**Kick-off memo: sealed robot arm for hospital pharmacies**

Regional hospital pharmacies and state laboratories fill and hang spouted pouches inside clean cells. They want a six-axis laboratory arm with a pouch gripper that stays in the cell while hydrogen peroxide vapour (VHP) decontaminates it. They buy by tender, about 200 arms a year. This is a premium product: reliability and cleanability come before price, but waste won't win tenders.

**Work**
- Carry 2 kg in the grip, on top of the gripper's own weight, at 700 mm reach to the wrist centre.
- Take pouches with a 13 mm spout neck, up to 50 mm thick, from a belt and hang them on a rail, one every 7 s, two shifts a day.
- Serve stations over at least 320° round the base, with every joint capable of 250°/s.
- Repeat within ±0.5 mm at the grip.

**Surroundings**
- IP67, VHP and daily wiping. The outside must be smooth, with nothing that can't be wiped.
- No compressed air may escape into the cell, even after a leak inside the arm.

**Fits**
- The pedestal has four holes for M12 bolts from below, on a 200 mm circle, in line with its sides. The footprint is at most 330 mm square; connectors may overhang.
- The tool face follows ISO 9409-1-31.5-4-M5.
- The control cabinet stands outside the cell. It gives 200 V three-phase, 1000 W on average, and air at 6 bar.
- Mass is at most 65 kg with gripper and any mounting parts, for the lifting gear on site.

**Safety and upkeep**
- The arm holds its pose, loaded, when power fails.
- It still knows its position after 18 months switched off.
- A hospital technician changes wearing parts with the arm on its pedestal. The tender asks for ten years of spares, so few different ones.

Processes and suppliers are open.

**Design reasoning**

## What the pouch does to each joint

The claws hold the neck 135 mm in front of the J5 axis and 122 mm to the side, so the load's lever there is √(135² + 122²) = 182 mm. At full stretch it hangs 882 mm from J2.

With estimated link masses, J2 holds 9.81 × (17 × 0.175 + 6.7 × 0.35 + 4 × 0.56 + 3.1 × 0.73 + 2 × 0.882) ≈ 114 N m. The other held loads are estimates worked the same way.

| Joint | Held, N m | Rated / peak, N m | Source of the rating |
|---|---|---|---|
| J1 | none, upright | 145 / 280 | as J2 |
| J2 | 114 | 145 / 280 | 2 × 1.27 × 61.75 × 0.975³ |
| J3 | 32 | 73 / 140 | 2 × 0.64 × 61.75 × 0.975³ |
| J4 | 7.6 | 18 / 54 | 0.32 × 83.3, less losses; reducer rated 25 |
| J5 | 4.6 | 6.9 / 13 | 2.4 × 3, less losses |
| J6 | 2.7 | 3.7 / 6 | 1.35 × 3, less losses |

At J1, 280 N m of tipping loads the 99 mm roller circle with about 2 × 280 / 0.099 = 5.7 kN. The bearing is rated at 42.1 kN.

## Where the bulk goes

| Choice | Taken | Rival, and why it loses |
|---|---|---|
| J1 to J3 drive | two servos on two spur trains | One train takes twice the load. Flank pressure rises by √2, from an estimated 1,240 to 1,750 MPa at peak, against about 1,620 allowed |
| J2 motors | in the upper arm | In the shoulder they crowd the cables' bend. In the arm they cost J2 only 2 × 1.63 × 9.81 × 0.136 = 4.3 N m |
| Wrist | offset, carried on one side | A fork needs a moving seal on each side. The 95 mm offset costs J4 2 × 9.81 × 0.095 = 1.9 N m for the load |
| J6 motor | in the forearm, beside J5's | It is 118 mm long; the wrist housing is 105 mm at its widest |
| Cables | inside the joints | An outside loop can't be wiped |

A single large servo on a bought hollow reducer is a fair rival at J2. It has fewer parts and needs no backlash control. I prefer the pair because two 60 mm motors leave a 25 mm cable lane between them, and because all six trains share pinions and wheels, which keeps the spares list short. The price is many gears and an upper arm 180 mm thick.

## Taking the play out of three joints

Each train runs 30:71, 13:55 and 12:74, together 61.75 to 1. At 320°/s the servo turns at 53.3 × 61.75 ≈ 3,300 rpm.

The meshes leave about 4.9 arcmin at the joint, or 1.3 mm at the grip. That alone would spend the whole ±0.5 mm. So the two servos are biased against each other by a quarter of rated torque, 18 N m at J1 and J2, and the leading servo's encoder gives the angle. The bias fades from half the rated torque and is gone at rated, where both push together.

Less backlash in the teeth is no answer. The last mesh has 0.06 mm, which 0.06 / (2 tan 20°) = 0.08 mm of centre error uses up. The trains' bearing seats are therefore placed from two shared pin holes, within 0.05 mm zones, and the roller bearings' within 0.07 mm.

## A wrist carried on one side

Two 30 mm gear motors lie side by side, 61 mm across, in the forearm's 66 mm bore. Bevel pairs of 18:54 turn the J5 hub and a hollow J6 shaft through it; mitre gears then turn the flange. J6 therefore also turns when J5 moves, and the controller corrects for that. Shim packs set the bevel meshes to 0.03 mm.

The jaws travel 10 mm each and open the claws to 21 mm round the 13 mm neck. The neck's centre lies 28 mm in front of the gripper body, so a 50 mm pouch clears it by 3 mm.

## Vapour outside, grease inside

J1, J2, J3 and J5 each have a radial lip against grease and a face lip against vapour. The face lip runs on a polished stainless ring, 1 mm thick, bonded into the next link. J4's runs straight on its aluminium flange, which is hard anodised, as the lip would wear through paint. Flat covers squeeze 2 mm FKM sponge to 1.3 mm on stop rings. Outer machined joints of the sealed housings have 2 mm O-rings in 1.5 mm grooves; gear plates and hub faces get liquid sealant.

If the air hose leaks, relief valves lead the air back to the connector plate, where it can be piped out of the cell.

## What 200 a year means for the pieces

| Pieces | Material | Process and what it asks |
|---|---|---|
| Base, J1 carrier, shoulder, arm, motor cover, elbow, forearm, wrist body and housing | A356 | sand cast; draft, mostly 3 mm stock on machined faces |
| Gear plates, mounting plate, gripper plate, fingers | 6061-T6 | milled from both sides; mesh bores placed from two pin holes |
| Joint rings, tubes, elbow nose and cap, motor plates | 6061-T6 | turned |
| Flat covers | 5052-H32 | laser cut |
| Spur gears, pinion shafts | 31CrMoV9 | hobbed to size, nitrided; no quench to move the teeth |
| Hubs, J6 shaft | 42CrMo4 | turned, seats ground |
| Tool flange, claws, cable brackets | stainless 316 | turned, or laser cut |
| Wear rings | stainless 301 | laser cut, polished |
| Gaskets | FKM sponge | cut from sheet |

Die-casting tools are hard to repay at this volume; milling the hollow links from solid would waste most of the metal. Servos, bevel gears, the J4 strain wave unit, bearings, seals and the air gripper are bought.

## Wires that must twist

Fine PTFE wires lie loose between two clamps at each of J1 to J4. The worst is J4: 190° over 0.44 m is 430° a metre, against 900° for the wires and 600° for the hose. Only the 3 mm air hose goes on through J5 and J6, to a swivel union in the flange.

A 5.2 Ah battery feeds nine encoder counters at 0.03 mA each: 5.2 / 0.00027 = 19,000 h.

## Building it and opening it again

1. Build the J1 drive on its carrier with the shoulder, turn it by hand to find tight meshes, and lower it into the base.
2. Fit the arm, its four trains, the elbow and the J4 drive; lay the harness through the elbow's open back and screw on the forearm.
3. Build and shim the wrist on the bench, plug it in front of the forearm, slide it in and screw it on.
4. Fit the gripper, close the covers, test for leaks, and zero the encoders with the bias on.
5. Fill the outer screw sockets and the motor cover's bolt wells flush with silicone sealant. Whoever opens a cover later fills them afresh.

J1 to J3 have plugs for fresh and old grease; J4 and the wrist are greased for life. The wrist hose is a separate length, but changing it means taking the wrist off its twelve screws.

## Held against the brief

| Target | Verdict |
|---|---|
| 2 kg at 700 mm | met for held loads; J2 uses 114 of 145 N m |
| 13 mm neck, 50 mm pouch | met with the bare gripper, 3 mm clear; to be checked again with the gaiter |
| One pouch in 7 s | to be tested; planned at 5.8 s |
| 320° round the base | met, 360° |
| 250°/s | ratings are 300°/s or more; to be tested loaded |
| ±0.5 mm | to be tested; gear play is estimated at ±0.15 mm from J5 and ±0.23 mm from J6, and wind-up comes on top |
| IP67, VHP, no air into the cell | to be tested; missed for a leak in the gripper, which the relief valves don't catch: a way back for that air has to be worked out |
| Smooth, wipeable outside | missed in places: no cables along the arm, and sealant fills the screw sockets and bolt wells, which a wipe can't reach into, but the 1 mm joint gaps, the gripper's slides, the zero marks' 2 mm pits and the 3 mm slot under J4's zero tab can't be wiped clean. The pits must be filled flush, and a filled mark on the elbow nose must replace the tab. A gripper with a gaiter over its slides must replace the bare one, and the gaiter's room beside the pouch has to be worked out; would the buyer accept the gaps, which vapour reaches? |
| Pedestal, footprint, tool face | met: four M12 threads on a 200 mm circle, in line with the sides; plate 296 of 330 mm square; four M5 threads on 31.5 mm round a 20 mm recess |
| 200 V, 6 bar | met: J1 to J4 run on 200 V and the gripper on 6 bar. J5 and J6 need 48 V, the brakes 24 V and the encoders 5 V, so supply units of 10, 3 and 1 A and 48 V servo amplifiers for J5 and J6 come with the arm, to go in the cabinet on its 200 V. At their peaks J5 and J6 take 13 × 5.24 + 6 × 12.6 = 144 W before losses, of 480 W; the brakes take 9 × 0.3 = 2.7 A and the encoders 9 × 0.08 = 0.72 A |
| 1000 W average | to be tested; nameplates add up to 2,200 W |
| 65 kg | met; specified at 57.2 kg, the sum of the parts, which leaves 7.8 kg for wires and grease |
| Pose held without power | met at rest for J1 to J4: J2 asks 114 / (2 × 61.75) = 0.92 of 1.3 N m a brake, the others less; J5 and J6 to be tested. In motion J2's brakes have only 2 × 1.3 × 61.75 − 114 = 47 N m left to stop a falling arm, so its stopping distance has to be worked out. The gripper has a spring return, so the cabinet valve must keep its position without power, or the pouch may drop |
| 18 months switched off | met by calculation, 2.2 years on a fresh battery |
| Two shifts, on-site upkeep, few spares | gear life to be tested; most gears are shared; upkeep missed in part, as new seals at J1 to J3 mean opening the gear cases. With the harness drawn back and the arm slung, each link must come off by screws of its own, from its own side, and bare the joint's seals while the gears stay shut. The cable tube's seal must move from the hub's gear end to its link end for that. Room for it there, as it is 47 mm across and the hub's pilot 46 mm, and key access in the elbow have to be worked out. J6's seal sits behind the flange, whose mitre gear and lock nut are bonded on, so the spindle must become a spare unit, with a way to set its shims on site |
| Premium cost | not costed |

Weak spots that stay open:
- J6 would need about 6.75 N m for its fastest loaded moves and has 6, so it must accelerate more gently. The cycle has 7 − 5.8 = 1.2 s to spare for that and must be planned again.
- The gripper meets the forearm inside J5's range. The controller must prevent that, since there are no hard stops: its position check needs limits inside -127° and 137°, tighter with the fingers turned inward.
- Twisting cables and highly loaded gear flanks both need life tests.
- The battery must be changed with the encoders' 5 V on. A lockable switch, which comes with the arm for the cabinet, keeps the arm's 200, 48 and 24 V off meanwhile, as the technician's hands are among those leads. The 5 V unit is fed ahead of it.

I have yet to work the gaiter, link screws and moved tube seals into the model that follows. I won't release it without all three, nor before the other changes named above are settled.

design.py (build123d, millimetres) builds the pieces and their assembly, and ends with product, the parts list, where each made piece names the folder of its shop programs. Its other words: bodies: what moves as one, the first standing still; joins: how the copies of a body hold; joints: a tree, each at 0 in the pose drawn; loops: pins that close a linkage; couples: gears, screws, belts and cables; order: each copy with the way it comes from, and how far; show: about six seconds of the product at work; stands: false if it is held, hung or bolted down; mounted: what a wall, door or bench holds; yearly: how many are made in a year; spec: the ratings, loads, sizes and flows of such a product; drives: what moves each axis; tools: tool points with their payload; harnesses: wires and cables with their ends, holds and runs, cut to length; tolerances: datums, sizes and fits that matter, by piece. Part 1 of 5:

FILE: design.py
"""Sealed six-axis picking arm for pharmaceutical work, 700 mm reach, 2 kg payload, with a pouch gripper."""

import functools
import math
from typing import NamedTuple

from build123d import *


class Holes(NamedTuple):
    """Like holes that enter a plane against its normal. kind: clear, countersunk, blind, tap (blind), tap through, ream, bore or spot."""
    plane: Plane
    points: list
    d: float
    depth: float
    kind: str = "clear"
    sink: tuple = ()  # counterbore: diameter, depth


class Gear(NamedTuple):
    """Involute teeth of 20 degrees between two heights, thinned by their share of the mesh's backlash."""
    module: float
    teeth: int
    shift: float
    low: float
    high: float
    backlash: float

    @property
    def tip(self):
        return self.module * (self.teeth / 2 + 1 + self.shift)


class Joint(NamedTuple):
    """One size of main joint."""
    bore: float  # crossed roller bearing
    outer: float
    width: float
    rollers: float
    track: float  # radial seal: shaft, housing
    seal: float
    ring_r: float  # dark ring: outside, screws, middle of its grooves
    ring_screws: float
    groove: float
    hub_screws: float
    hub_thread: int
    gear_width: float


class Servo(NamedTuple):
    """A flange motor with brake and encoder."""
    name: str
    square: float
    length: float
    flange: float
    pilot: float
    pilot_height: float
    screws: list
    thread: int
    shaft: float
    shaft_length: float
    key: tuple

    def screws_at(self, *motors):
        return [(x + u, y + v) for x, y in motors for u, v in self.screws]


def polar(r, angle, about=(0, 0)):
    return about[0] + r * math.cos(math.radians(angle)), about[1] + r * math.sin(math.radians(angle))


def circle_of(r, count, first=0, about=(0, 0)):
    return [polar(r, first + 360 * k / count, about) for k in range(count)]


def both_x(points):
    return [(side * x, y) for x, y in points for side in (1, -1)]


def both_y(points):
    return [(x, side * y) for x, y in points for side in (1, -1)]


def above(z, points, *sizes, on=Plane.XY):
    """Holes that enter downward at the height z."""
    return Holes(on.offset(z), points, *sizes)


def below(z, points, *sizes, on=Plane.XY):
    """Holes that enter upward at the height z."""
    return Holes(Plane(on.offset(z).origin, on.x_dir, -on.z_dir), [(x, -y) for x, y in points], *sizes)


def radial(r, z, angle, on=Plane.XY):
    """The plane that touches a rim; its x runs along the rim's axis."""
    return Plane(on.from_local_coords((*polar(r, angle), z)), on.z_dir, on.x_dir.rotate(Axis((0, 0, 0), on.z_dir), angle))


def zero_mark(r, z, angle=0, on=Plane.XY):
    """A dot on a rim. At an axis's zero it lines up with the dot across the joint, which finds the motor's turn; the encoder count stored at calibration gives the exact zero."""
    return Holes(radial(r, z, angle, on), MIDDLE, MARK_D, MARK_DEPTH, "blind")


def centres(a, b):
    return a.module * (a.teeth + b.teeth) / 2


MIDDLE = [(0, 0)]
UP = (Align.CENTER, Align.CENTER, Align.MIN)
ALONG_X = Plane.YZ
ALONG_Y = Plane((0, 0, 0), (1, 0, 0), (0, 1, 0))
AGAINST_Y = Plane.XZ
PITCH = {3: 0.5, 4: 0.7, 5: 0.8, 6: 1, 10: 1, 12: 1.75, 20: 1}  # M10 and M20 are fine threads

# ---------------------------------------------------------------- axes
SHOULDER_HEIGHT = 440
ARM_LENGTH = 350
FOREARM_LENGTH = 350
WRIST_OFFSET = 95
FLANGE_REACH = 65
J1_POSE, J2_POSE, J3_POSE, J4_POSE, J5_POSE, J6_POSE = -26, 68, 61.5, -28, 45, 21
TRAVEL = {"J1": 360, "J2": 230, "J3": 383, "J4": 380, "J5": 300, "J6": 540}

# ---------------------------------------------------------------- common
STOCK = 3  # on the machined faces of castings
DRAFT = 1.2
LEAD_IN = 0.5
EDGE_BREAK = 0.5  # on the milled edges that a glove or a wipe meets
PLAY, LINK_PLAY = 0.02, 0.05  # off the radius of a pilot; of one between two links
GRIP = 0.015  # on the radius of a press seat
BOND = 0.03  # on the bore of a wheel that retaining compound keeps on its shaft
NIP = 0.15  # left open beside a crossed roller ring, so that the screws clamp the ring at any width within its tolerance
GASKET_SHEET, GASKET = 2, 1.3  # closed-cell FKM sponge under the flat covers: as cut, and squeezed down to the stop rings round the screws
O_RING, GROOVE_WIDTH, O_RING_DEPTH, FACE_SEAL_DEPTH = 2, 3, 1.5, 3
SEAL_WIDTH, FACE_SEAL_WIDTH = 7, 3.4
WEAR_RING, WEAR_SEAT = 1, 8  # each face seal runs on a polished stainless ring, bonded flush into a seat of this width
LAST_BACKLASH, SECOND_BACKLASH, FIRST_BACKLASH, J4_BACKLASH = 0.03, 0.025, 0.035, 0.05  # off each spur gear's teeth, which are hobbed to size and nitrided, so that no quench moves them: the shop has no gear grinder
BEVEL_BACKLASH, SHIM = 0.015, 0.5  # lapped bevel pairs, each set to 0.03 of backlash by shim packs of 0.1 to 0.9 behind both gears
MARK_D, MARK_DEPTH, RING_MARK_DEPTH = 2, 1, 0.5  # zero marks; on the joint rings the face seal's groove lies close behind them
CLAMPS = {12: 13.5, 8: 12.5, 7: 12}  # rubber-lined P-clips on both sides of J1 to J4: bore, and from its axis to the M5 screw
CLAMP_WIDTH, CLAMP_BAND, CLAMP_LINER, CLAMP_LEGS = 12, 0.8, 1.5, 1.8
CLAMP_RUBBER = {12: (5.93, 289), 8: (4.7, 281), 7: (4.36, 278)}  # straight on the lower leg, and degrees round the loop
POST, LONG_POST = 70, 100  # standoffs carry the clamps away from the joints

# ---------------------------------------------------------------- main joints: z = 0 is the face under the dark ring
LARGE = Joint(80, 120, 16, 99, 90, 110, 85, 70.5, 78, 32, 6, 20)
SMALL = Joint(70, 100, 13, 84, 75, 90, 72, 60.5, 68, 29, 5, 12)
RING_HEIGHT, RING_BOSS = 10, 21
BEARING_SEAT = -4
LINK_FACE, HUB_TOP, LINK_FLOOR = 11, 23, 37
HUB_END, HUB_PILOT, HUB_BORE = -7, 46, 38
HUB_PIN, HUB_PIN_LENGTH, HUB_PIN_TOP = 6, 45, HUB_TOP + 9  # two spring pins clock gear, hub and link, and share the torque with the screws
GEAR_WEB, HUB_TIP = -15, HUB_END + NIP
CASE_WALL, CASE_FLOOR, CASE_RIM, PLATE_BACK = -14, -15, -46, -56
PLATE = CASE_RIM - PLATE_BACK
TUBE_D, TUBE_BORE, TUBE_SEAL, TUBE_FLANGE = 35, 30, 47, 54
J1_DROP = 40  # the gears of J1 lie under the collar
OUTPUT_GEAR = Gear(1.5, 74, -0.45, -36, -16, LAST_BACKLASH)
LAST_PINION = Gear(1.5, 12, 0.45, -37, -16, LAST_BACKLASH)
SECOND_WHEEL = Gear(1.25, 55, -0.45, -45, -37, SECOND_BACKLASH)
SECOND_PINION = Gear(1.25, 13, 0.45, -45, -33, SECOND_BACKLASH)
FIRST_WHEEL = Gear(0.8, 71, -0.5, -33, -26, FIRST_BACKLASH)
MOTOR_PINION = Gear(0.8, 30, 0.5, -40, -26, FIRST_BACKLASH)
LAST_SEAT, SECOND_SEAT, FIRST_HUB, PINION_WAY = 15, 12, -19, 28
LAST_KEY, SECOND_KEY = (5, 8, 3, -41.3), (4, 12, 2.5, -26)  # DIN 6885: width, length, depth in the shaft, middle
BALL_BEARINGS = {"6001": (12, 28, 8), "6900": (10, 22, 6), "6901": (12, 24, 6), "6802": (15, 24, 5), "6902": (15, 28, 7)}
TRAIN_BEARINGS = ("6001", "6900")  # at both ends of the last shaft, and of the second
LAST_BEARING, SECOND_BEARING = (BALL_BEARINGS[number] for number in TRAIN_BEARINGS)
END_PLAY = 0.2
GEAR_PLAY = 0.005  # on the radius of the registers that centre an output gear on its hub
SEAT_POSITION, ROLLER_POSITION = 0.05, 0.07  # zones, from the dowel holes, of the bores that set the meshes: the trains' seats, and the roller bearing's
WHEEL_ROOM = 2  # milled free round each wheel, in one set-up with its bearing seat, wherever the core lay
SERVO_400 = Servo("400 W", 60, 115, 7, 50, 3, circle_of(35, 4, 45), 5, 14, 30, (5, 20, 3, 18))  # the trade's 60 mm flange
SERVO_200 = SERVO_400._replace(name="200 W", length=96)
SERVO_100 = Servo("100 W", 40, 100, 5, 30, 2.5, circle_of(23, 2, 45), 4, 8, 25, (3, 14, 1.8, 16.5))  # the trade's 40 mm flange
MOTOR_GROOVE = 28


def train(last, second, motor):
    """The axes of a train's last shaft, second shaft and motor."""
    a = polar(centres(OUTPUT_GEAR, LAST_PINION), last)
    b = polar(centres(SECOND_WHEEL, SECOND_PINION), second, a)
    return [a, b, polar(centres(FIRST_WHEEL, MOTOR_PINION), motor, b)]


ARM_TRAIN, BASE_TRAIN = train(34, 0, 9), train(-32, 42, 113)
ARM_TRAINS = [ARM_TRAIN, [(x, -y) for x, y in ARM_TRAIN]]
BASE_TRAINS = [BASE_TRAIN, [(-x, y) for x, y in BASE_TRAIN]]
ALL_ARM_TRAINS = ARM_TRAINS + [[(ARM_LENGTH - x, -y) for x, y in axes] for axes in ARM_TRAINS]
SECOND_WHEEL_HOLES = above(SECOND_WHEEL.high, circle_of(21, 6, 30), 15, SECOND_WHEEL.high - SECOND_WHEEL.low)
FIRST_WHEEL_HOLES = below(FIRST_WHEEL.low, circle_of(18, 6, 30), 12, FIRST_WHEEL.high - FIRST_WHEEL.low)
TUBE_SCREWS = circle_of(23, 4, 45)
HUB_WELLS = above(HUB_TOP, both_y([polar(LARGE.hub_screws, angle) for angle in (45, 90, 135)]), 11, 24, "blind")  # they lighten the hubs of J1 and J2, and are blind to keep the grease in
LINK_MARK = LINK_FACE + 4


def ring_holes(size):
    return above(RING_HEIGHT, circle_of(size.ring_screws, 10, 18), 5.5, RING_HEIGHT, "clear", (9.5, 5.5))


def ring_mark(size):
    return zero_mark(size.ring_r, RING_HEIGHT - 3)._replace(depth=RING_MARK_DEPTH)


def hub_holes(size, z, depth):
    """For the screws, and for the pins."""
    return [below(z, circle_of(size.hub_screws, 8, 22.5), size.hub_thread * 1.1, depth), below(z, circle_of(size.hub_screws, 2), HUB_PIN, depth)]


def tube_holes(drop):
    return below(PLATE_BACK - drop - 3, TUBE_SCREWS, 3.4, 3)


def bearing_seat(size, x=0, depth=-CASE_WALL):
    """What a gear case has for a crossed roller bearing and its ring."""
    return [above(0, [(x, 0)], size.track + 4, depth), above(0, [(x, 0)], size.rollers + 7, 1 - BEARING_SEAT, "spot"),
            above(0, [(x, 0)], size.outer, -BEARING_SEAT, "bore"), above(0, [(x + u, v) for u, v in ring_holes(size).points], 5, 9, "tap")]


def link_seat(size, on):
    """What a link has for the hub that carries it."""
    screws, pins = (holes.points for holes in hub_holes(size, HUB_TOP, 0))
    return [below(LINK_FACE, MIDDLE, size.outer + 13, HUB_TOP - LINK_FACE, "spot", on=on), below(HUB_TOP, MIDDLE, HUB_PILOT, LINK_FLOOR - HUB_TOP + 1, "bore", on=on),
            below(HUB_TOP, screws, size.hub_thread, LINK_FLOOR - HUB_TOP, "tap through", on=on), below(HUB_TOP, pins, HUB_PIN, HUB_PIN_TOP - HUB_TOP + 1, "blind", on=on)]


def case_pockets(trains, drop=0):
    """The seats of the trains' front bearings, each with a relief under the inner ring."""
    seats = []
    for k, number in enumerate(TRAIN_BEARINGS):
        _, d, width = BALL_BEARINGS[number]
        points = [axes[k] for axes in trains]
        seats += [below(CASE_FLOOR - drop, points, d - 5, width + 0.7, "spot"), below(CASE_FLOOR - drop, points, d - 0.01, width, "bore")]  # a light drive fit; the shaft's shoulder keeps the bearing in
    return seats


def wheel_reliefs(trains, drop=0):
    return [below(CASE_RIM - drop, [axes[k] for axes in trains], round(2 * (wheel.tip + WHEEL_ROOM)), wheel.high + WHEEL_ROOM - CASE_RIM, "spot") for k, wheel in enumerate((SECOND_WHEEL, FIRST_WHEEL))]


def case_rim_holes(screws, dowels, drop=0):
    return [below(CASE_RIM - drop, screws, 5, 12, "tap"), below(CASE_RIM - drop, dowels, 5, 8, "ream")]


def plate_holes(trains, tubes, screws, dowels, outlets, drop=0):
    """A gear plate's holes: those cut from the gears' side, and those cut from the motors' side."""
    motors, top, seats = [axes[2] for axes in trains], CASE_RIM - drop, []
    for k, (_, d, width) in enumerate((LAST_BEARING, SECOND_BEARING)):
        shafts = [axes[k] for axes in trains]
        seats += [above(top, shafts, d - 5, width + 0.5, "spot"), above(top, shafts, d, width + END_PLAY, "bore")]
    return ([*seats, above(top, motors, PINION_WAY, PLATE), above(top, tubes, TUBE_D, PLATE + 0.5, "bore"),
             above(top, screws, 5.5, PLATE), above(top, dowels, 5, PLATE, "ream"), above(top, outlets, 10, PLATE, "tap through"),
             above(top, SERVO_400.screws_at(*motors), SERVO_400.thread, PLATE, "tap through"),
             above(top, [(x + u, y + v) for x, y in tubes for u, v in TUBE_SCREWS], 3, PLATE, "tap through")],
            [below(top - PLATE, motors, SERVO_400.pilot, SERVO_400.pilot_height + 0.5, "bore")])


# ---------------------------------------------------------------- base
BASE_HALF, BASE_FACE, BASE_CORNER = 134, 130.5, 10
FOOT, BOX_TOP, NECK_R, NECK_TOP, BASE_WALL, BASE_FLOOR, LEDGE = 16, 174, 129.5, 248, 4.5, 3.5, 12
SCALLOP, SCALLOP_R = (171, 144), 84
WINDOW, WINDOW_Z, WINDOW_CORNER, WINDOW_FRAME, WINDOW_BOSS = 134, 87, 12, 4.5, 13
BASE_COVER, BASE_COVER_THICK, COVER_SCREW_PITCH = 168, 4, 76
TUB_R, TUB_HALF, TUB_WALL = 120.5, 75, 5.5  # the J1 gear case
J1_FACE = 296
CARRIER_SEAT, CARRIER_TOP, PAD_TOP, COLLAR_R = NECK_TOP - J1_FACE, -36, -33, 86
CARRIER_GROOVE = 124.5
LUG_ANGLE, J1_PLUG_ANGLE = 116, -105
ANCHORS = both_x(both_y([(112, 112)]))
ANCHOR_HOLES = below(0, ANCHORS, 13.5, FOOT)
ANCHOR_SEATS = above(FOOT, ANCHORS, 26, 1.5, "spot")
MOUNT, MOUNT_THICK = 296, 20
MOUNT_THREADS = above(0, ANCHORS + circle_of(100, 4), 12, MOUNT_THICK, "tap through")  # four for the robot; four for bolts from the pedestal
WINDOWS = [Plane((0, side * BASE_FACE, WINDOW_Z), (-side, 0, 0), (0, side, 0)) for side in (-1, 1)]
COVER_SCREWS = [(i * COVER_SCREW_PITCH, k * COVER_SCREW_PITCH) for i in (-1, 0, 1) for k in (-1, 0, 1) if i or k]
WINDOW_THREADS = [Holes(plane, COVER_SCREWS, 5, 8.5, "tap") for plane in WINDOWS]
FIXTURE_HOLE = 6.6  # for the screws that hold a casting on its milling fixture
WINDOW_CORNERS, GUSSET_HOLES = (60, WINDOW_CORNER), Holes(WINDOWS[0], circle_of(77, 4, 45), FIXTURE_HOLE, WINDOW_BOSS)  # the front window keeps four gussets for them
CARRIER_BOLTS = [polar(108, angle + turn) for turn in (0, 180) for angle in (-130, -115, -96, -78, -50)]
NECK_THREADS = above(NECK_TOP, CARRIER_BOLTS, 6, LEDGE, "tap through")
CARRIER_HOLES = above(PAD_TOP + 1.5, CARRIER_BOLTS, 6.6, PAD_TOP + 1.5 - CARRIER_SEAT, "clear", (16, 1.5))
J1_PLUG = Holes(Plane((*polar(COLLAR_R + 0.5, J1_PLUG_ANGLE), -18), (0, 0, 1), (*polar(1, J1_PLUG_ANGLE), 0)), MIDDLE, 10, 22, "tap through", (16, 1.5))
BASE_PLATE_SCREWS = both_x([(88, 69), (30, 69), (90, -69)]) + [(0, -69)]
BASE_PLATE_DOWELS = both_x([(58, 69)])
BASE_OUTLETS = [(-62, -58)]  # old grease leaves by a plug in the floor, behind the base cover

# ---------------------------------------------------------------- electrics in the base
PANEL_Y, PANEL_WIDTH, PANEL_HEIGHT, PANEL_FOOT, PANEL_THICK = -37, 90, 150, 24, 4
PANEL_FOOT_HOLES = both_y([(18, 29)])
BOARD, BOARD_THICK, BOARD_LEVEL, BOARD_GAP = (70, 50), 1.6, 122, 8
BOARD_HOLES = both_x(both_y([(31, 21)]))
BATTERY, BATTERY_LEVEL, BATTERY_HOLES = (40, 60, 20), 60, both_x([(25, 0)])
PANEL_EARTHS, LUG, NUT = [(34, 84), (-34, 40)], 0.8, 3.2
PANEL_CLAMP, BASE_POST = above(PANEL_THICK, [(-39, 78)], 5.5, PANEL_THICK, on=ALONG_X), (10, 36)
BRACKET_WIDTH, BRACKET_HEIGHT, BRACKET_THICK, BRACKET_TIE, BRACKET_EYE = 34, 50, 1.5, 42, 12.5
SHORT_FOOT, LONG_FOOT, BRACKET_PITCH = 15, 36, 23 * math.sin(math.radians(22.5))
BRACKET_EYES = [(BRACKET_EYE, BRACKET_TIE), (0, BRACKET_TIE - 9)]  # for a clamp's screw, and for a cable tie
BUNDLE = 8  # from a bracket to the middle of the harness
PANEL_THREADS = [above(PANEL_THICK, [(x, BOARD_LEVEL + y) for x, y in BOARD_HOLES] + [(x, BATTERY_LEVEL) for x, _ in BATTERY_HOLES], 3, PANEL_THICK, "tap through", on=ALONG_X),
                 above(PANEL_THICK, PANEL_EARTHS, 4, PANEL_THICK, "tap through", on=ALONG_X)]
SOCKET, SOCKET_CUTOUT = (43, 113, 28), (35, 86)  # heavy-duty housing, size 16 B
SOCKET_HOLES = both_x(both_y([(16, 51.5)]))
SOCKET_PITCH = 64  # a hood is 58 wide over its levers
SOCKETS = [(-45 + k * SOCKET_PITCH, 0) for k in (0, 1)]
AIR_INLET, RELIEF, EARTH_STUD = [(57, 36 * k) for k in (-1, 0, 1)]
BASE_PLATE_HOLES = plate_holes(BASE_TRAINS, MIDDLE, BASE_PLATE_SCREWS, BASE_PLATE_DOWELS, BASE_OUTLETS, J1_DROP)
BASE_PLATE_HOLES[0].extend([above(CASE_RIM - J1_DROP, [(y, PANEL_Y - x) for x, y in PANEL_FOOT_HOLES], 4, PLATE, "tap through"), above(CASE_RIM - J1_DROP, [BASE_POST], 5, PLATE, "tap through")])

# ---------------------------------------------------------------- shoulder
ARM_FACE = 122  # from the J1 axis to the upper arm
SHOULDER_R, SHOULDER_BARREL_R, SHOULDER_WALL = 86, 81, 4.5
SLANT = 35
SLANT_R, SLANT_STRAIGHT, SLANT_RIM, SLANT_FLANGE, SHOULDER_COVER_THICK = 83, 80, 16, 13, 3
SLANT_PLANE = Plane(Location((0, -6, SHOULDER_HEIGHT), (90 - SLANT, 0, 0)) * Pos(0, -18))
SLANT_SCREWS = both_x(both_y([(SLANT_R - 6.5, SLANT_STRAIGHT / 2 - 4), polar(SLANT_R - 6.5, 58, (0, SLANT_STRAIGHT / 2))]))
SLANT_THREADS = Holes(SLANT_PLANE, SLANT_SCREWS, 4, 7.5, "tap")
SLANT_NECK_TOP, SLANT_NECK_FOOT, SLANT_NECK_DEPTH = SLANT_R - 0.5, SLANT_R - 4, 22  # a cone from the rim down into the barrel, which holds the two top threads
J1_PLANE = Plane.XY.offset(J1_FACE)
J2_PLANE = Plane((0, ARM_FACE, SHOULDER_HEIGHT), (1, 0, 0), (0, -1, 0))
SHOULDER_MARKS = [zero_mark(SHOULDER_R, LINK_MARK, 0, J1_PLANE), zero_mark(SHOULDER_BARREL_R, LINK_MARK, 90, J2_PLANE)]
SHOULDER_EARTH = (40, -20)
SHOULDER_BRACKET = below(HUB_TOP, both_x([(BRACKET_PITCH, BUNDLE + LONG_FOOT)]) + [SHOULDER_EARTH], 4, LINK_FLOOR - HUB_TOP, "tap through", on=J1_PLANE)

# ---------------------------------------------------------------- upper arm: x along it, z = 0 its face toward the shoulder
ARM_R, ARM_TIP_R, ARM_EDGE, ARM_WALL, ARM_FRONT = 96, 81, 11, 10, 6
PLATE_INSET, RIM_BOSS = 6.5, 6.5
COVER_CROWN, CROWN_R, COVER_EDGE, COVER_WALL, COVER_WELL = -180, 1000, 22, 4, 16
BEAD, BEAD_HEIGHT, COVER_GROOVE = 3, 4, 1  # arm and cover meet metal to metal on beaded rims; the cord's groove lies this far inside the outline
CROSS_WALL = 8  # parts the grease of J2 from that of J3
PILLARS = {110: both_y([(66, 53), (ARM_LENGTH - 66, 53)]), 85: [(-54, 0), (ARM_LENGTH + 54, 0)]}  # by length
COVER_DRAW, COVER_PAD = 0.2, 5  # with the rim shut the cover's seats stand 0.2 +/-0.08 off the pillars, and the bolts spring the crown down on them: 1.2 kN each or more
COVER_SEATS = {PLATE_BACK - length - COVER_DRAW: points for length, points in PILLARS.items()}
PILLAR_SEATS = [above(seat + STOCK, points, 24, STOCK, "spot") for seat, points in COVER_SEATS.items()]
COVER_HOLES = [below(COVER_CROWN, points, 6.6, seat - COVER_CROWN, "clear", (COVER_WELL, seat - COVER_PAD - COVER_CROWN)) for seat, points in COVER_SEATS.items()]
ARM_PLATE_SCREWS = both_y([(-70, 41), (5, 82), (88, 78), (175, 74.5), (269, 70.5), (352, 67), (408, 33)])
ARM_PLATE_DOWELS = [(-81, 0), (416, 0)]
ARM_PLUGS = above(0, [(85, 54), (269, -8)], 10, ARM_FRONT, "tap through")
ARM_OUTLETS = [(20, -55), (ARM_LENGTH - 20, 55)]  # for old grease, under the motor cover
ARM_PLATE_HOLES = plate_holes(ALL_ARM_TRAINS, [(0, 0), (ARM_LENGTH, 0)], ARM_PLATE_SCREWS, ARM_PLATE_DOWELS, ARM_OUTLETS)
POCKET_DEPTH, POCKET_CORNER = 7, 7  # the gear plate is pocketed from the gears' side, between its seats, threads and sealing lands
ARM_PLATE_POCKETS = [[(x, side * y) for x, y in corners] for side in (1, -1) for corners in ([(-78, 9), (-33, 9), (8, 43), (8, 73), (-40, 70)], [(383, 9), (409, 9), (388, 52), (364, 60), (364, 25)])]
ARM_PLATE_POCKETS += [[(a, -half), (b, -half), (b, half), (a, half)] for a, b, half in ((27, 104, 17), (109, 165, 10), (248, 323, 17))]
ARM_TIE, J2_POST, J3_POST = 234, (ARM_LENGTH / 2, CLAMPS[12]), (ARM_LENGTH + 6, -51)
ARM_PLATE_HOLES[0].extend([above(CASE_RIM, sum(PILLARS.values(), []), 6, PLATE, "tap through"), above(CASE_RIM, [J2_POST, J3_POST], 5, PLATE, "tap through"),
                           above(CASE_RIM, [(ARM_TIE + side * BRACKET_PITCH, BUNDLE - SHORT_FOOT) for side in (1, -1)], 4, PLATE, "tap through")])

# ---------------------------------------------------------------- elbow and J4: along the forearm from the J3 axis
ELBOW_BACK, ELBOW_MOUTH, ELBOW_R, ELBOW_END_R, ELBOW_EDGE, ELBOW_WALL, ELBOW_NECK_R = -127, 80, 80.5, 76, 11, 4, 71
ELBOW_SEAM, SEAM_STEP = -26, 0.8
CAP_SEAT, CAP_PILOT, CAP_DEPTH, CAP_WALL = -119, 138, 15, 5  # the end face is a cap, over the J4 motor's plugs and the harness; its screws lie on the arm's side
CAP_GROOVE = (CAP_PILOT - 2 * O_RING_DEPTH, CAP_SEAT + 2, CAP_SEAT + 4.8)
CAP_HOLLOW = above(CAP_SEAT + CAP_DEPTH, MIDDLE, CAP_PILOT - 2 * CAP_WALL, CAP_DEPTH + 1.5, "bore", on=ALONG_X)
CAP_BORE = below(CAP_SEAT, MIDDLE, CAP_PILOT, CAP_DEPTH + 3, "bore", on=ALONG_X)
CAP_SCREWS = [radial(76.9, CAP_SEAT + 10, angle, ALONG_X) for angle in (-75, 0, 75)]
CAP_HOLES = [Holes(plane, MIDDLE, 4.5, 9, "countersunk") for plane in CAP_SCREWS]
CAP_THREADS = [Holes(plane.offset(-7.7), MIDDLE, 4, CAP_WALL + 0.5, "tap through") for plane in CAP_SCREWS]
MOUTH_D, MOUTH_FLANGE = 110, 12
MOUTH_SEAT, GLAND_R = ELBOW_MOUTH - O_RING_DEPTH, SMALL.groove + GROOVE_WIDTH / 2  # the nose seats in a recess, with an O-ring round its screws
J3_PLANE = Plane((0, ARM_FACE, 0), (1, 0, 0), (0, -1, 0))
NOSE_BACK, NOSE_FRONT, NOSE_CHAMBER, NOSE_SEAL, NOSE_TRACK = 18, 96, 94, 100, 80
REDUCER_SEAT, REDUCER_BODY, REDUCER_DEPTH, REDUCER_OUTPUT, REDUCER_INPUT, REDUCER_COLLAR = 64, 74, 25.5, 19, -31.5, 34  # strain wave unit, size 20
J4_RING_R, J4_RING = 70, (97, 104)
J4_GEAR = Gear(0.8, 50, 0, 24.5, 34.5, J4_BACKLASH)
J4_PINION = Gear(0.8, 30, 0, 24, 35, J4_BACKLASH)
J4_MOTOR = (-centres(J4_GEAR, J4_PINION), 0)
J4_PLATE_BACK = 10
J4_TUBE_D, J4_TUBE_BORE = 19, 16
J4_FLOOR, J4_TUBE_SEAL = 93.5, 30
INDEX_WIDTH, INDEX_THICK, INDEX_SEAT, INDEX_SCREW, INDEX_ANGLE = 16.6, 2, 73, 89.5, 180  # the tab over the J4 ring; at zero its eye lies over the ring's mark
INDEX_THREAD = Holes(radial(INDEX_SEAT, INDEX_SCREW, INDEX_ANGLE), MIDDLE, 3, 6, "tap")
INDEX_SLOT = (17, 27, 4, INDEX_SCREW + 5)  # width, length, depth, middle
ELBOW_MARK, J4_MARK = zero_mark(ELBOW_NECK_R, LINK_MARK, 180, J3_PLANE), zero_mark(J4_RING_R, sum(J4_RING) / 2, INDEX_ANGLE)
NOSE_HOLES = above(NOSE_FRONT, circle_of(61, 8, 22.5), 4.5, NOSE_FRONT - MOUTH_SEAT, "clear", (8, 5))
MOUTH_HOLES = [above(MOUTH_SEAT, MIDDLE, MOUTH_D, MOUTH_FLANGE, "bore", on=ALONG_X), above(MOUTH_SEAT, NOSE_HOLES.points, 4, MOUTH_FLANGE - O_RING_DEPTH, "tap through", on=ALONG_X),
               above(ELBOW_MOUTH, MIDDLE, 2 * GLAND_R, O_RING_DEPTH, "spot", on=ALONG_X)]
REDUCER_THREADS = above(REDUCER_SEAT, circle_of(42, 12), 3, 9, "tap")
NOSE_THREADS = below(NOSE_BACK, circle_of(50.5, 4, 45), 4, 9.5, "tap")
J4_GEAR_HOLES = below(J4_GEAR.low, circle_of(13.75, 6), 3.4, 8)
J4_OUTPUT_HOLES = above(J4_FLOOR, circle_of(23, 8, 22.5), 4.5, J4_FLOOR - REDUCER_SEAT - REDUCER_OUTPUT)
ELBOW_LOOP, ELBOW_CLAMP = 52, -50  # the harness loops round the J4 axis behind the motor: radius, and the angle of its clamp
ELBOW_POST = polar(ELBOW_LOOP - CLAMPS[8], ELBOW_CLAMP)
J4_PLATE_HOLES = [below(J4_PLATE_BACK, NOSE_THREADS.points, 4.5, 8), below(J4_PLATE_BACK, [J4_MOTOR], SERVO_100.pilot, 3, "bore"), below(J4_PLATE_BACK, [J4_MOTOR], 27, 10),
                  below(J4_PLATE_BACK, MIDDLE, J4_TUBE_D, 10.5, "bore"), below(J4_PLATE_BACK, [(J4_MOTOR[0] + v, -u) for u, v in SERVO_100.screws], SERVO_100.thread, 10, "tap through"),
                  below(J4_PLATE_BACK, [ELBOW_POST], 5, 10, "tap through")]

# ---------------------------------------------------------------- forearm
FOREARM_ROOT, FOREARM_END, FOREARM_FLANGE = J4_RING[1], 281, 10
ROOT_R, END_R, FOREARM_BORE, ROOT_PILOT, WRIST_PILOT = 62, 55, 66, 72, 82
ROOT_SEAT_R, END_SEAT_R, FOREARM_GROOVE = 48, 45, 43
ROOT_HOLES = below(FOREARM_ROOT, circle_of(54, 8, 22.5), 4.5, FOREARM_FLANGE)
END_HOLES = above(FOREARM_END, circle_of(49.5, 12, 15), 4.5, FOREARM_FLANGE)
ROOT_THREADS = above(FOREARM_ROOT, ROOT_HOLES.points, 4, J4_RING[1] - J4_RING[0], "tap through")
ROOT_BORE = below(FOREARM_ROOT, MIDDLE, ROOT_PILOT, 4, "bore")

# ---------------------------------------------------------------- wrist body: about the wrist centre, x along the forearm, J5 toward -y
WRIST_BACK, WRIST_R, WRIST_WALL, WRIST_BARREL_R = FOREARM_END - FOREARM_LENGTH, 56, 4, 53.5
BULKHEAD, BULKHEAD_THICK, BULKHEAD_BORE, WRIST_PLATE = -51, 7, 64, 5
J5_LIP, J5_SEAT, J5_FACE, J5_RING_TOP, HOUSING_FOOT, HOUSING_FLOOR = 39, 43, 59, 66, 67, 73
J5_BEARING = (50, 80, 13, 64)
J5_TRACK, J5_SEAL, J5_GROOVE, J5_PILOT = 55, 72, 50, 34
HATCH_SEAT, HATCH_D, HATCH_OPENING, HATCH_LEDGE, HATCH_GROOVE, WRIST_COVER_THICK = 42, 63, 38, 6, 22.5, 2
STEADY_BEARING, STEADY_SEAT, STEADY_D, STEADY_FLANGE = BALL_BEARINGS["6901"], 12, 31, 3  # a steady under the hatch carries the J6 shaft beyond its bevel wheel
WAVE_SPRING, WAVE_PRESS = (18.5, 23.6, 1.5), 0.3  # preloads both bearings of that shaft: bore, outside, working height
STEADY_WINDOWS = [Holes(radial(STEADY_D / 2, 29.5, angle), MIDDLE, 12, 6) for angle in (45, 135, 225, 315)]  # the hose passes one of them
WRIST_MOTOR_D, WRIST_MOTOR_LENGTH, WRIST_MOTOR_SPREAD, WRIST_MOTOR_PILOT = 30, 118, 15.5, 16
WRIST_MOTOR_SCREWS, WRIST_MOTORS = circle_of(10.5, 4, 45), both_x([(WRIST_MOTOR_SPREAD, 0)])
WRIST_SHAFT_D, WRIST_SHAFT_LENGTH, WRIST_SHAFT_FLAT = 8, 24, 3.5
BEVEL_PINION, BEVEL_WHEEL, MITRE = 18, 54, 30  # teeth, module 1
PINION_BACK, J6_WHEEL_BACK, MITRE_BACK = 47, 21.5, 23  # from the cones' apex
PINION_BEARING, PINION_SEAT = BALL_BEARINGS["6902"], -37  # each pinion runs in a bearing of its own, in a boss of the motor plate
BOSS_TOP, BOSS_R, BOSS_HALF = PINION_SEAT + PINION_BEARING[2] - SHIM, BULKHEAD_BORE / 2 - 0.5, 17
COLLAR, COLLAR_SCREW, COLLAR_WAY = (10, 24, 9), (8, -2.5), 25.5  # clamps a pinion's slit shank; with it and the two keepers undone, pinion, bearing and shim lift out by hand and bare the motor's screws
COLLAR_LEVEL = COLLAR[2] / 2 - PINION_BACK
COLLAR_HOLES = above(BOSS_HALF, both_x([(WRIST_MOTOR_SPREAD - COLLAR_SCREW[0], COLLAR_LEVEL)]), 5, 10, on=AGAINST_Y)  # for the key
KEEPER_THREADS = above(BOSS_TOP, both_y([(0, 9.5)]), 4, 8, "tap")
J6_SHAFT_D, J6_SHAFT_BORE, FLAT = 15, 10, 6.6
HOSE_D, HOSE_WAY, GROMMET, WRIST_RELIEF = 3, (15, 22.5), 6, (0, -24)
WRIST_DOWEL = [polar(36.5, 90)]
J5_RING_HOLES = above(J5_RING_TOP, circle_of(44.5, 8, 22.5), 3.4, J5_RING_TOP - J5_FACE, "clear", (6, 3.5))
HATCH_SCREWS = circle_of(27, 4, 45)
STEADY_HOLES = above(HATCH_SEAT + STEADY_FLANGE, HATCH_SCREWS, 3.4, STEADY_FLANGE)
WRIST_PLATE_HOLES = [above(BULKHEAD, circle_of(36.5, 4, 45), 3.4, WRIST_PLATE), above(BULKHEAD, [HOSE_WAY], GROMMET, WRIST_PLATE),
                     above(BULKHEAD, WRIST_DOWEL, 3, WRIST_PLATE, "ream"), above(BULKHEAD, [WRIST_RELIEF], 10, WRIST_PLATE, "tap through"),
                     above(BOSS_TOP, [(x + u, v) for x, _ in WRIST_MOTORS for u, v in WRIST_MOTOR_SCREWS], 3.4, BOSS_TOP - BULKHEAD + WRIST_PLATE, "clear", (6, BOSS_TOP - BULKHEAD)),
                     above(BOSS_TOP, WRIST_MOTORS, COLLAR_WAY, BOSS_TOP - BULKHEAD, "spot"), above(BOSS_TOP, WRIST_MOTORS, PINION_BEARING[1], PINION_BEARING[2], "bore"),
                     above(BULKHEAD, WRIST_MOTORS, WRIST_MOTOR_PILOT, WRIST_PLATE + 0.5, "bore"), KEEPER_THREADS]
WRIST_BACK_HOLES = [below(WRIST_BACK, MIDDLE, BULKHEAD_BORE, BULKHEAD + BULKHEAD_THICK - WRIST_BACK, on=ALONG_X), below(WRIST_BACK, MIDDLE, WRIST_PILOT, BULKHEAD - WRIST_BACK, "bore", on=ALONG_X),
                    below(WRIST_BACK, END_HOLES.points, 4, 8, "tap", on=ALONG_X), below(BULKHEAD, WRIST_PLATE_HOLES[0].points, 3, BULKHEAD_THICK, "tap through", on=ALONG_X),
                    below(BULKHEAD, WRIST_DOWEL, 3, 4, "ream", on=ALONG_X)]
WRIST_J5_HOLES = [above(J5_FACE, MIDDLE, J5_SEAL, J5_FACE - J5_LIP + 6, "spot", on=AGAINST_Y), above(J5_FACE, MIDDLE, J5_BEARING[1], J5_FACE - J5_SEAT, "bore", on=AGAINST_Y),
                  above(J5_FACE, J5_RING_HOLES.points, 3, 7.5, "tap", on=AGAINST_Y)]
WRIST_HATCH_HOLES = [above(WRIST_R, MIDDLE, HATCH_D + 1, WRIST_R - HATCH_SEAT, "spot", on=ALONG_Y), above(HATCH_SEAT, MIDDLE, HATCH_OPENING, HATCH_LEDGE, "bore", on=ALONG_Y),
                     above(HATCH_SEAT, HATCH_SCREWS, 3, HATCH_LEDGE, "tap through", on=ALONG_Y)]
J5_HUB_THREADS = [above(HOUSING_FOOT, circle_of(22.5, 6, 30), 4, 8, "tap"), below(J5_SEAT - 2, circle_of(15.5, 6), 3, 7, "tap")]

# ---------------------------------------------------------------- wrist housing: z along J5, x along J6
HOUSING_R, HOUSING_HALF, HOUSING_NOSE, HOUSING_FRONT, HOUSING_TOP = 52.5, 42, 36, 52, 131
WRIST_SLANT = 30
WRIST_SLANT_PLANE = Plane(Location((-4, 0, 107), (0, -WRIST_SLANT, 0)))
WRIST_COVER_HALF, WRIST_COVER_BACK, WRIST_COVER_FRONT = 40.5, 47, 46
WRIST_COVER_SCREWS = both_y([(-38, 15), (0, 35), (38, 28)])
WRIST_COVER_THREADS = Holes(WRIST_SLANT_PLANE, WRIST_COVER_SCREWS, 3, 6, "tap")
J6_PLANE = Plane((0, 0, WRIST_OFFSET), (0, 0, -1), (1, 0, 0))
J6_CASE_D, J6_CASE_BACK, J6_RING_R, J6_RING_TOP, J6_TRACK = 40, 30, 28.5, 57.5, 22
J6_BEARING, LOCK_NUT = (20, 32, 7, 26), (32, 26, 6)  # two angular contact bearings 71804 back to back, and the nut KM 4 that preloads them with 100 N: outside, face, width
J6_BEARINGS, J6_CASE_GROOVE = (J6_CASE_BACK, 44), (J6_CASE_D - 2 * O_RING_DEPTH, 40, 42.8)
J6_CASE_HOLES = above(J6_RING_TOP, circle_of(24.3, 4, 45), 3.4, J6_RING_TOP - HOUSING_FRONT, "clear", (6, 3.2))
J5_MARKS = zero_mark(WRIST_BARREL_R, J5_RING_TOP - 3.5, 180)._replace(depth=RING_MARK_DEPTH), zero_mark(HOUSING_R, HOUSING_FOOT + 3, 180)
HOUSING_POCKET = above(HOUSING_TOP, [(-2, 0)], 60, HOUSING_TOP - HOUSING_FLOOR, "spot")
HOUSING_FOOT_HOLES = [below(HOUSING_FOOT, MIDDLE, J5_PILOT, HOUSING_FLOOR - HOUSING_FOOT + 1, "bore"), below(HOUSING_FOOT, J5_HUB_THREADS[0].points, 4.5, HOUSING_FLOOR - HOUSING_FOOT)]
HOUSING_J6_HOLES = [above(HOUSING_FRONT, MIDDLE, J6_CASE_D, 33, "bore", on=J6_PLANE), above(HOUSING_FRONT, J6_CASE_HOLES.points, 3, 7, "tap", on=J6_PLANE)]

# ---------------------------------------------------------------- tool flange and gripper: z along J6, y up
FLANGE_D, FLANGE_RECESS, FLANGE_THICK = 40, 20, 7  # ISO 9409-1-31.5-4-M5
FLANGE_THREADS = above(FLANGE_REACH, circle_of(15.75, 4, 45), 5, FLANGE_THICK, "tap through")
FLANGE_PIN = above(FLANGE_REACH, [polar(15.75, 90)], 5, FLANGE_THICK, "ream")
J6_MARKS = zero_mark(J6_RING_R, J6_RING_TOP - 2.5, 180), zero_mark(FLANGE_D / 2, FLANGE_REACH - FLANGE_THICK + 2.5, 180)
SPINDLE_END, SPINDLE_FLOOR, RECESS_FLOOR = 12, 48, FLANGE_REACH - 4
UNION_HEAD, UNION_LENGTH = 3, 18  # a sealed swivel union shuts the wrist at the flange, and gives the tool its air
UNION_THREAD = above(RECESS_FLOOR, MIDDLE, 10, RECESS_FLOOR - SPINDLE_FLOOR, "tap through", (14.5, UNION_HEAD))
ADAPTER_D, ADAPTER_TOP = 70, 79
TOOL_PLATE, TOOL_PLATE_THICK = (116, 102), 8
TOOL_FACE = ADAPTER_TOP + TOOL_PLATE_THICK
AIR_WAY, AIR_GROOVE = 6, 6
GRIPPER, GRIPPER_SCREWS = (104, 90, 20), both_x([(45, 17), (45, -31)])
JAW_STROKE, JAW_SCREW, JAW_PIN = 10, (46, 74), (28, 62)  # the claws open to 21
FINGER_FOOT, FINGER_WAIST, FINGER_TOP, FINGER_WINDOW = 51.5, 86, 120, (14, 96, 114)
CLAW_THICK, CLAW_NOTCH, CLAW_REACH, CLAW_FLARE = 4, 52, 66, (4, 6)  # a filled pouch 55 thick stays clear of the gripper
SPOUT_D, SPOUT_GRIP = 13, 0.2  # the notches seat on the spout's neck just before the jaws reach their stops, which keeps it centred
CLAW_SCREWS = (26, 44)
GRIPPER_HOLES = above(GRIPPER[2], GRIPPER_SCREWS, 4.5, GRIPPER[2], "clear", (8, 7.5))
ADAPTER_HOLES = [above(ADAPTER_TOP, FLANGE_THREADS.points, 5.5, ADAPTER_TOP - FLANGE_REACH), above(ADAPTER_TOP, FLANGE_PIN.points, 5, ADAPTER_TOP - FLANGE_REACH, "ream")]
TOOL_PLATE_HOLES = [above(TOOL_FACE, FLANGE_THREADS.points, 5.5, TOOL_PLATE_THICK, "clear", (10, 3)), above(TOOL_FACE, FLANGE_PIN.points, 5, TOOL_PLATE_THICK, "ream"),
                    above(TOOL_FACE, GRIPPER_SCREWS, 4, TOOL_PLATE_THICK, "tap through"), above(TOOL_FACE, MIDDLE, AIR_WAY, TOOL_PLATE_THICK)]
FINGER_HOLES = [above(TOOL_PLATE_THICK / 2, [JAW_SCREW], 4.5, TOOL_PLATE_THICK), above(TOOL_PLATE_THICK / 2, [JAW_PIN], 5, TOOL_PLATE_THICK, "ream")]
FINGER_THREADS = above(FINGER_TOP, [(x, 0) for x in CLAW_SCREWS], 3, 7, "tap", on=ALONG_Y)


# ================================================================ features
def outline(points, plane=Plane.XY):
    """A sketch through points; a third number rounds that corner."""
    with BuildSketch(plane) as sketch:
        with BuildLine():
            Polyline(*[p[:2] for p in points], close=True)
        make_face()
        for x, y, r in [p for p in points if len(p) > 2]:
            fillet(sketch.vertices().sort_by_distance((x, y, 0))[0], r)
    return sketch.sketch

def broken(points):
    """A turned profile (r, z); a third number chamfers that corner."""
    out = []
    for k, p in enumerate(points):
        near = (points[k - 1], points[(k + 1) % len(points)]) if len(p) > 2 else ()
        out += [tuple(p[i] + (q[i] - p[i]) * p[2] / math.dist(p[:2], q[:2]) for i in (0, 1)) for q in near] or [p]
    return out


def turn(profile, on=Plane.XY, at=(0, 0), mode=Mode.ADD):
    """Revolves a profile (r, z) about the normal of a plane."""
    origin = on.from_local_coords((*at, 0))
    revolve(outline(profile, Plane(origin, on.x_dir, -on.y_dir)), Axis(origin, on.z_dir), mode=mode)


def rods(points, d, low, high, on=Plane.XY, mode=Mode.ADD):
    with Locations(on.offset(low)), Locations(*points):
        Cylinder(d / 2, high - low, align=UP, mode=mode)


def bosses(points, r, low, high, mode=Mode.SUBTRACT):
    """Cast bosses that widen upward from their tips."""
    with Locations(*[(x, y, low) for x, y in points]):
        Cone(r, r + (high - low) * math.tan(math.radians(DRAFT)), high - low, align=UP, mode=mode)


def drill(*groups):
    for holes in groups:
        r = holes.d / 2
        wall = [(r, 0), (r, -holes.depth)]
        if holes.sink:
            wall[:1] = [(holes.sink[0] / 2, 0), (holes.sink[0] / 2, -holes.sink[1]), (r, -holes.sink[1])]
        if holes.kind == "bore":
            wall[:1] = [(r + LEAD_IN, 0), (r, -LEAD_IN)]
        if holes.kind == "countersunk":
            wall[:1] = [(2 * r + 1, 1), (r, -r)]
        if holes.kind == "tap":
            core = r - PITCH[holes.d] / 2
            wall += [(core, -holes.depth), (core, -holes.depth - 2 * PITCH[holes.d])]
        with BuildPart(mode=Mode.PRIVATE) as hole:
            turn([(0, wall[0][1]), *wall, (0, wall[-1][1])])
        with Locations(holes.plane), Locations(*holes.points):
            add(hole.part, mode=Mode.SUBTRACT)


def groove(r, face, depth, at=(0, 0), width=GROOVE_WIDTH, on=Plane.XY):
    """A seal's groove in an end face; it goes down if depth is negative."""
    a, b = r - width / 2, r + width / 2
    turn([(a, face), (b, face), (b, face + depth), (a, face + depth)], on, at, Mode.SUBTRACT)


def shaft_groove(d, low, high):
    turn([(d / 2, low), (d, low), (d, high), (d / 2, high)], mode=Mode.SUBTRACT)


def face_off(plane, keep=Keep.BOTTOM):
    split(bisect_by=plane, keep=keep)


def face_rim(part, plane):
    """The outline of the widest face that lies in a plane."""
    faces = [face for face in part.faces().filter_by(plane) if abs(plane.to_local_coords(face.center()).Z) < 0.01]
    return max(faces, key=lambda face: face.bounding_box().diagonal).outer_wire()


def break_rims(part, *planes):
    chamfer([edge for plane in planes for edge in face_rim(part, plane).edges()], EDGE_BREAK)


def break_round(part, z, side):
    """Breaks the round rim of a face on a drafted drum, which looks up (1) or down (-1)."""
    r = face_rim(part, Plane.XY.offset(z)).edges()[0].radius
    turn([(r - EDGE_BREAK, z), (r + EDGE_BREAK, z), (r + EDGE_BREAK, z - 2 * side * EDGE_BREAK)], mode=Mode.SUBTRACT)


def break_mouth(d, height, plane, at=(0, 0)):
    """Breaks the mouth of a recess in a curved skin; height gives its edge over the plane, at an angle."""
    angles = range(0, 360, 15)
    edge = [height(angle) for angle in angles]
    rings = [(-1, [min(edge) - 1] * len(edge)), (-1, edge), (1, edge), (1, [max(edge) + 1] * len(edge))]
    rings = [[plane.from_local_coords((*polar(d / 2 + EDGE_BREAK + out, angle, at), z + out)) for angle, z in zip(angles, levels)] for out, levels in rings]
    add(Solid.make_loft([Wire([Edge.make_spline(ring, periodic=True, parameters=list(range(len(ring) + 1)))]) for ring in rings], ruled=True), mode=Mode.SUBTRACT)


def half_gap(module, teeth, shift, r, backlash):
    """Half the angle of the gap between two involute teeth at the radius r, in degrees."""
    involute = lambda a: math.tan(a) - a
    pressure = math.radians(20)
    base = module * teeth / 2 * math.cos(pressure)
    return math.degrees((math.pi / 2 - 2 * shift * math.tan(pressure) + backlash / module) / teeth - involute(pressure) + involute(math.acos(min(base / r, 1))))


def toothed(gear):
    """The section of a spur gear with a tooth on +x."""
    root = gear.tip - 2.25 * gear.module
    start = max(root + 0.3 * gear.module, gear.module * gear.teeth / 2 * math.cos(math.radians(20)))
    heights = (1, 0.6, 0.25, 0.07, 0) if gear.teeth < 17 else (1, 0.5, 0)  # a small pinion's flank curves most at its foot
    flank = [(r, half_gap(*gear[:3], r, gear.backlash)) for r in (start + height * (gear.tip - start) for height in heights)]
    step, edges = 360 / gear.teeth, []
    for k in range(gear.teeth):
        gap = (k + 0.5) * step
        down, up = [polar(r, gap - a) for r, a in flank], [polar(r, gap + a) for r, a in flank[::-1]]
        points = [*down, polar(root, gap), *up, polar(gear.tip, gap + step / 2), polar(gear.tip, gap + step - flank[0][1])]
        edges += [Edge.make_three_point_arc(*[(x, y, gear.low) for x, y in points[i:i + 3]]) for i in range(0, len(points) - 1, 2)]
    return Face(Wire(edges))


def cut_teeth(gear):
    root = gear.tip - 2.25 * gear.module
    turn([(root - 0.2, gear.low), (gear.tip + 1, gear.low), (gear.tip + 1, gear.high), (root - 0.2, gear.high)], mode=Mode.SUBTRACT)
    extrude(Face(toothed(gear).outer_wire(), [Wire.make_circle(root - 0.2, Plane.XY.offset(gear.low))]), gear.high - gear.low, dir=(0, 0, 1))


def keyway_reach(bore, width):
    """From the axis to the floor of a hub's keyway, DIN 6885."""
    return bore / 2 + {3: 1.4, 4: 1.8, 5: 2.3}[width]


def cut_keyway(bore, width):
    Box(keyway_reach(bore, width), width, 200, align=(Align.MIN, Align.CENTER, Align.CENTER), mode=Mode.SUBTRACT)


def key_outline(seat, key):
    with BuildSketch(Plane((seat / 2 - key[2], 0, key[3]), (0, 0, 1), (1, 0, 0))) as sketch:
        SlotOverall(key[1], key[0])
    return sketch.sketch


def cut_flat(low, high, at=FLAT):
    with Locations((at, 0, low)):
        Box(5, 20, high - low, align=(Align.MIN, Align.CENTER, Align.MIN), mode=Mode.SUBTRACT)


def rounded(width, height, r, plane=Plane.XY):
    with BuildSketch(plane) as sketch:
        RectangleRounded(width, height, r)
    return sketch.sketch


# ================================================================ base
def tub_outline(r, half, corner, z=0):
    """A disc with two flats: the plan of the J1 gear case."""
    with BuildSketch(Plane.XY.offset(z)) as sketch:
        Circle(r)
        Rectangle(3 * r, 2 * half, mode=Mode.INTERSECT)
        fillet([v for v in sketch.vertices() if abs(v.Y) > 1], corner)
    return sketch.sketch


def cut_scallops(r, low, edge):
    lean = (NECK_TOP - FOOT) * math.tan(math.radians(DRAFT))
    for at in both_x(both_y([SCALLOP])):
        turn([(0, low), (r, low, edge), (r + lean, NECK_TOP), (0, NECK_TOP)], at=at, mode=Mode.SUBTRACT)


@functools.cache
def base_blank():
    top, lean = NECK_TOP + STOCK, math.tan(math.radians(DRAFT))
    with BuildPart() as blank:
        extrude(rounded(2 * BASE_HALF, 2 * BASE_HALF + 4, BASE_CORNER, Plane.XY.offset(-STOCK)), top + STOCK, taper=DRAFT)
        turn([(NECK_R, BOX_TOP, 5), (250, BOX_TOP), (250, top), (NECK_R - (top - BOX_TOP) * lean, top)], mode=Mode.SUBTRACT)
        turn([(0, BOX_TOP + 5), (NECK_R - 5 * lean, BOX_TOP + 5), (NECK_R - (top - BOX_TOP) * lean, top), (0, top)])
        cut_scallops(SCALLOP_R, FOOT, 5)
    return blank.part


@functools.cache
def base_room():
    with BuildPart() as room:
        extrude(rounded(2 * (BASE_HALF - BASE_WALL), 2 * (BASE_FACE - WINDOW_FRAME), 6, Plane.XY.offset(BASE_FLOOR)), BOX_TOP - BASE_WALL - BASE_FLOOR, taper=DRAFT)
        cut_scallops(SCALLOP_R + BASE_WALL, 0, 1)
        fillet([e for e in room.edges() if e.bounding_box().size.Z > 100], 8)
        fillet(room.faces().sort_by(Axis.Z)[0].edges(), 4)
        for plane in WINDOWS:
            for at in COVER_SCREWS:
                turn([(0, 0), (9, 0), (6, -WINDOW_BOSS), (0, -WINDOW_BOSS)], plane, at, Mode.SUBTRACT)
        turn([(0, BOX_TOP - 30), (NECK_R - 30, BOX_TOP - 30), (NECK_R - 15, BOX_TOP - 4), (NECK_R - BASE_WALL, BOX_TOP + 6, 6), (NECK_R - BASE_WALL - 1, NECK_TOP - LEDGE, 2), (0, NECK_TOP - LEDGE)])
        extrude(tub_outline(NECK_R - BASE_WALL - 1, 60, 8, BOX_TOP - 20), 40, taper=DRAFT)
    return room.part


def neck_opening(z=0, inset=0):
    return tub_outline(TUB_R - inset, TUB_HALF + 1 - inset, 12, z)


def window_face(plane, inset=EDGE_BREAK):
    """The milled face round a window, inside its broken edges; the break runs out at the neck and at the feet's corners."""
    def flank(z):
        return SCALLOP[0] - math.sqrt((SCALLOP_R + (z - FOOT) * math.tan(math.radians(DRAFT))) ** 2 - (SCALLOP[1] - BASE_FACE) ** 2) - inset

    half = [(BASE_HALF + 2, -2), (BASE_HALF + 2, FOOT - inset), (flank(FOOT), FOOT - inset, 5 + inset), (flank(BOX_TOP), BOX_TOP - inset), (40, BOX_TOP - inset, 20)]
    return outline([*half, (0, BOX_TOP + 7 - inset), *[(-x, *rest) for x, *rest in half[::-1]]], plane.shift_origin(plane.from_local_coords((0, -WINDOW_Z))))


def make_base():
    with BuildPart() as base:
        add(base_blank())
        add(base_room(), mode=Mode.SUBTRACT)
        face_off(Plane.XY, Keep.TOP)
        face_off(Plane.XY.offset(NECK_TOP))
        extrude(neck_opening(NECK_TOP), -LEDGE - 1, mode=Mode.SUBTRACT)
        groove(CARRIER_GROOVE, NECK_TOP, -O_RING_DEPTH)
        for plane, corner in zip(WINDOWS, WINDOW_CORNERS):
            face_off(plane)
            extrude(rounded(WINDOW, WINDOW, corner, plane), -WINDOW_FRAME - 5, mode=Mode.SUBTRACT)
        break_round(base, NECK_TOP, 1)
        break_rims(base, Plane.XY)
        for plane in WINDOWS:
            under = plane.offset(-2 * EDGE_BREAK)
            with BuildPart(mode=Mode.SUBTRACT):
                extrude(rounded(3 * BASE_HALF, 3 * BASE_HALF, 1, under), STOCK)
                extrude(window_face(under, -EDGE_BREAK), STOCK, taper=45, mode=Mode.SUBTRACT)
        drill(ANCHOR_HOLES, ANCHOR_SEATS, NECK_THREADS, GUSSET_HOLES, *WINDOW_THREADS)
    return base.part


def make_mounting_plate():
    with BuildPart() as plate:
        extrude(rounded(MOUNT, MOUNT, 4), -MOUNT_THICK)
        break_rims(plate, Plane.XY, Plane.XY.offset(-MOUNT_THICK))
        drill(MOUNT_THREADS)
    return plate.part


def make_base_cover():
    with BuildPart() as cover:
        extrude(rounded(BASE_COVER, BASE_COVER, 4), BASE_COVER_THICK)
        drill(above(BASE_COVER_THICK, COVER_SCREWS, 5.5, BASE_COVER_THICK))
    return cover.part


SOCKET_THREADS = above(BASE_COVER_THICK, [(x + u, y + v) for x, y in SOCKETS for u, v in SOCKET_HOLES] + [EARTH_STUD], 4, BASE_COVER_THICK, "tap through")
AIR_THREAD = above(BASE_COVER_THICK, [AIR_INLET, RELIEF], 10, BASE_COVER_THICK, "tap through")


def make_connector_plate():
    with BuildPart() as plate:
        add(make_base_cover())
        with BuildSketch(), Locations(*SOCKETS):
            RectangleRounded(*SOCKET_CUTOUT, 2)
        extrude(amount=BASE_COVER_THICK, mode=Mode.SUBTRACT)
        drill(SOCKET_THREADS, AIR_THREAD)
    return plate.part


def ring_seats(threads):
    """A gasket's holes, which hold the stop rings."""
    return above(GASKET_SHEET, threads.points, 2 * threads.d, GASKET_SHEET)


def make_base_gasket():
    with BuildPart() as gasket:
        extrude(rounded(BASE_COVER, BASE_COVER, 4), GASKET_SHEET)
        extrude(rounded(WINDOW, WINDOW, WINDOW_CORNER), GASKET_SHEET, mode=Mode.SUBTRACT)
        drill(ring_seats(WINDOW_THREADS[0]))
    return gasket.part
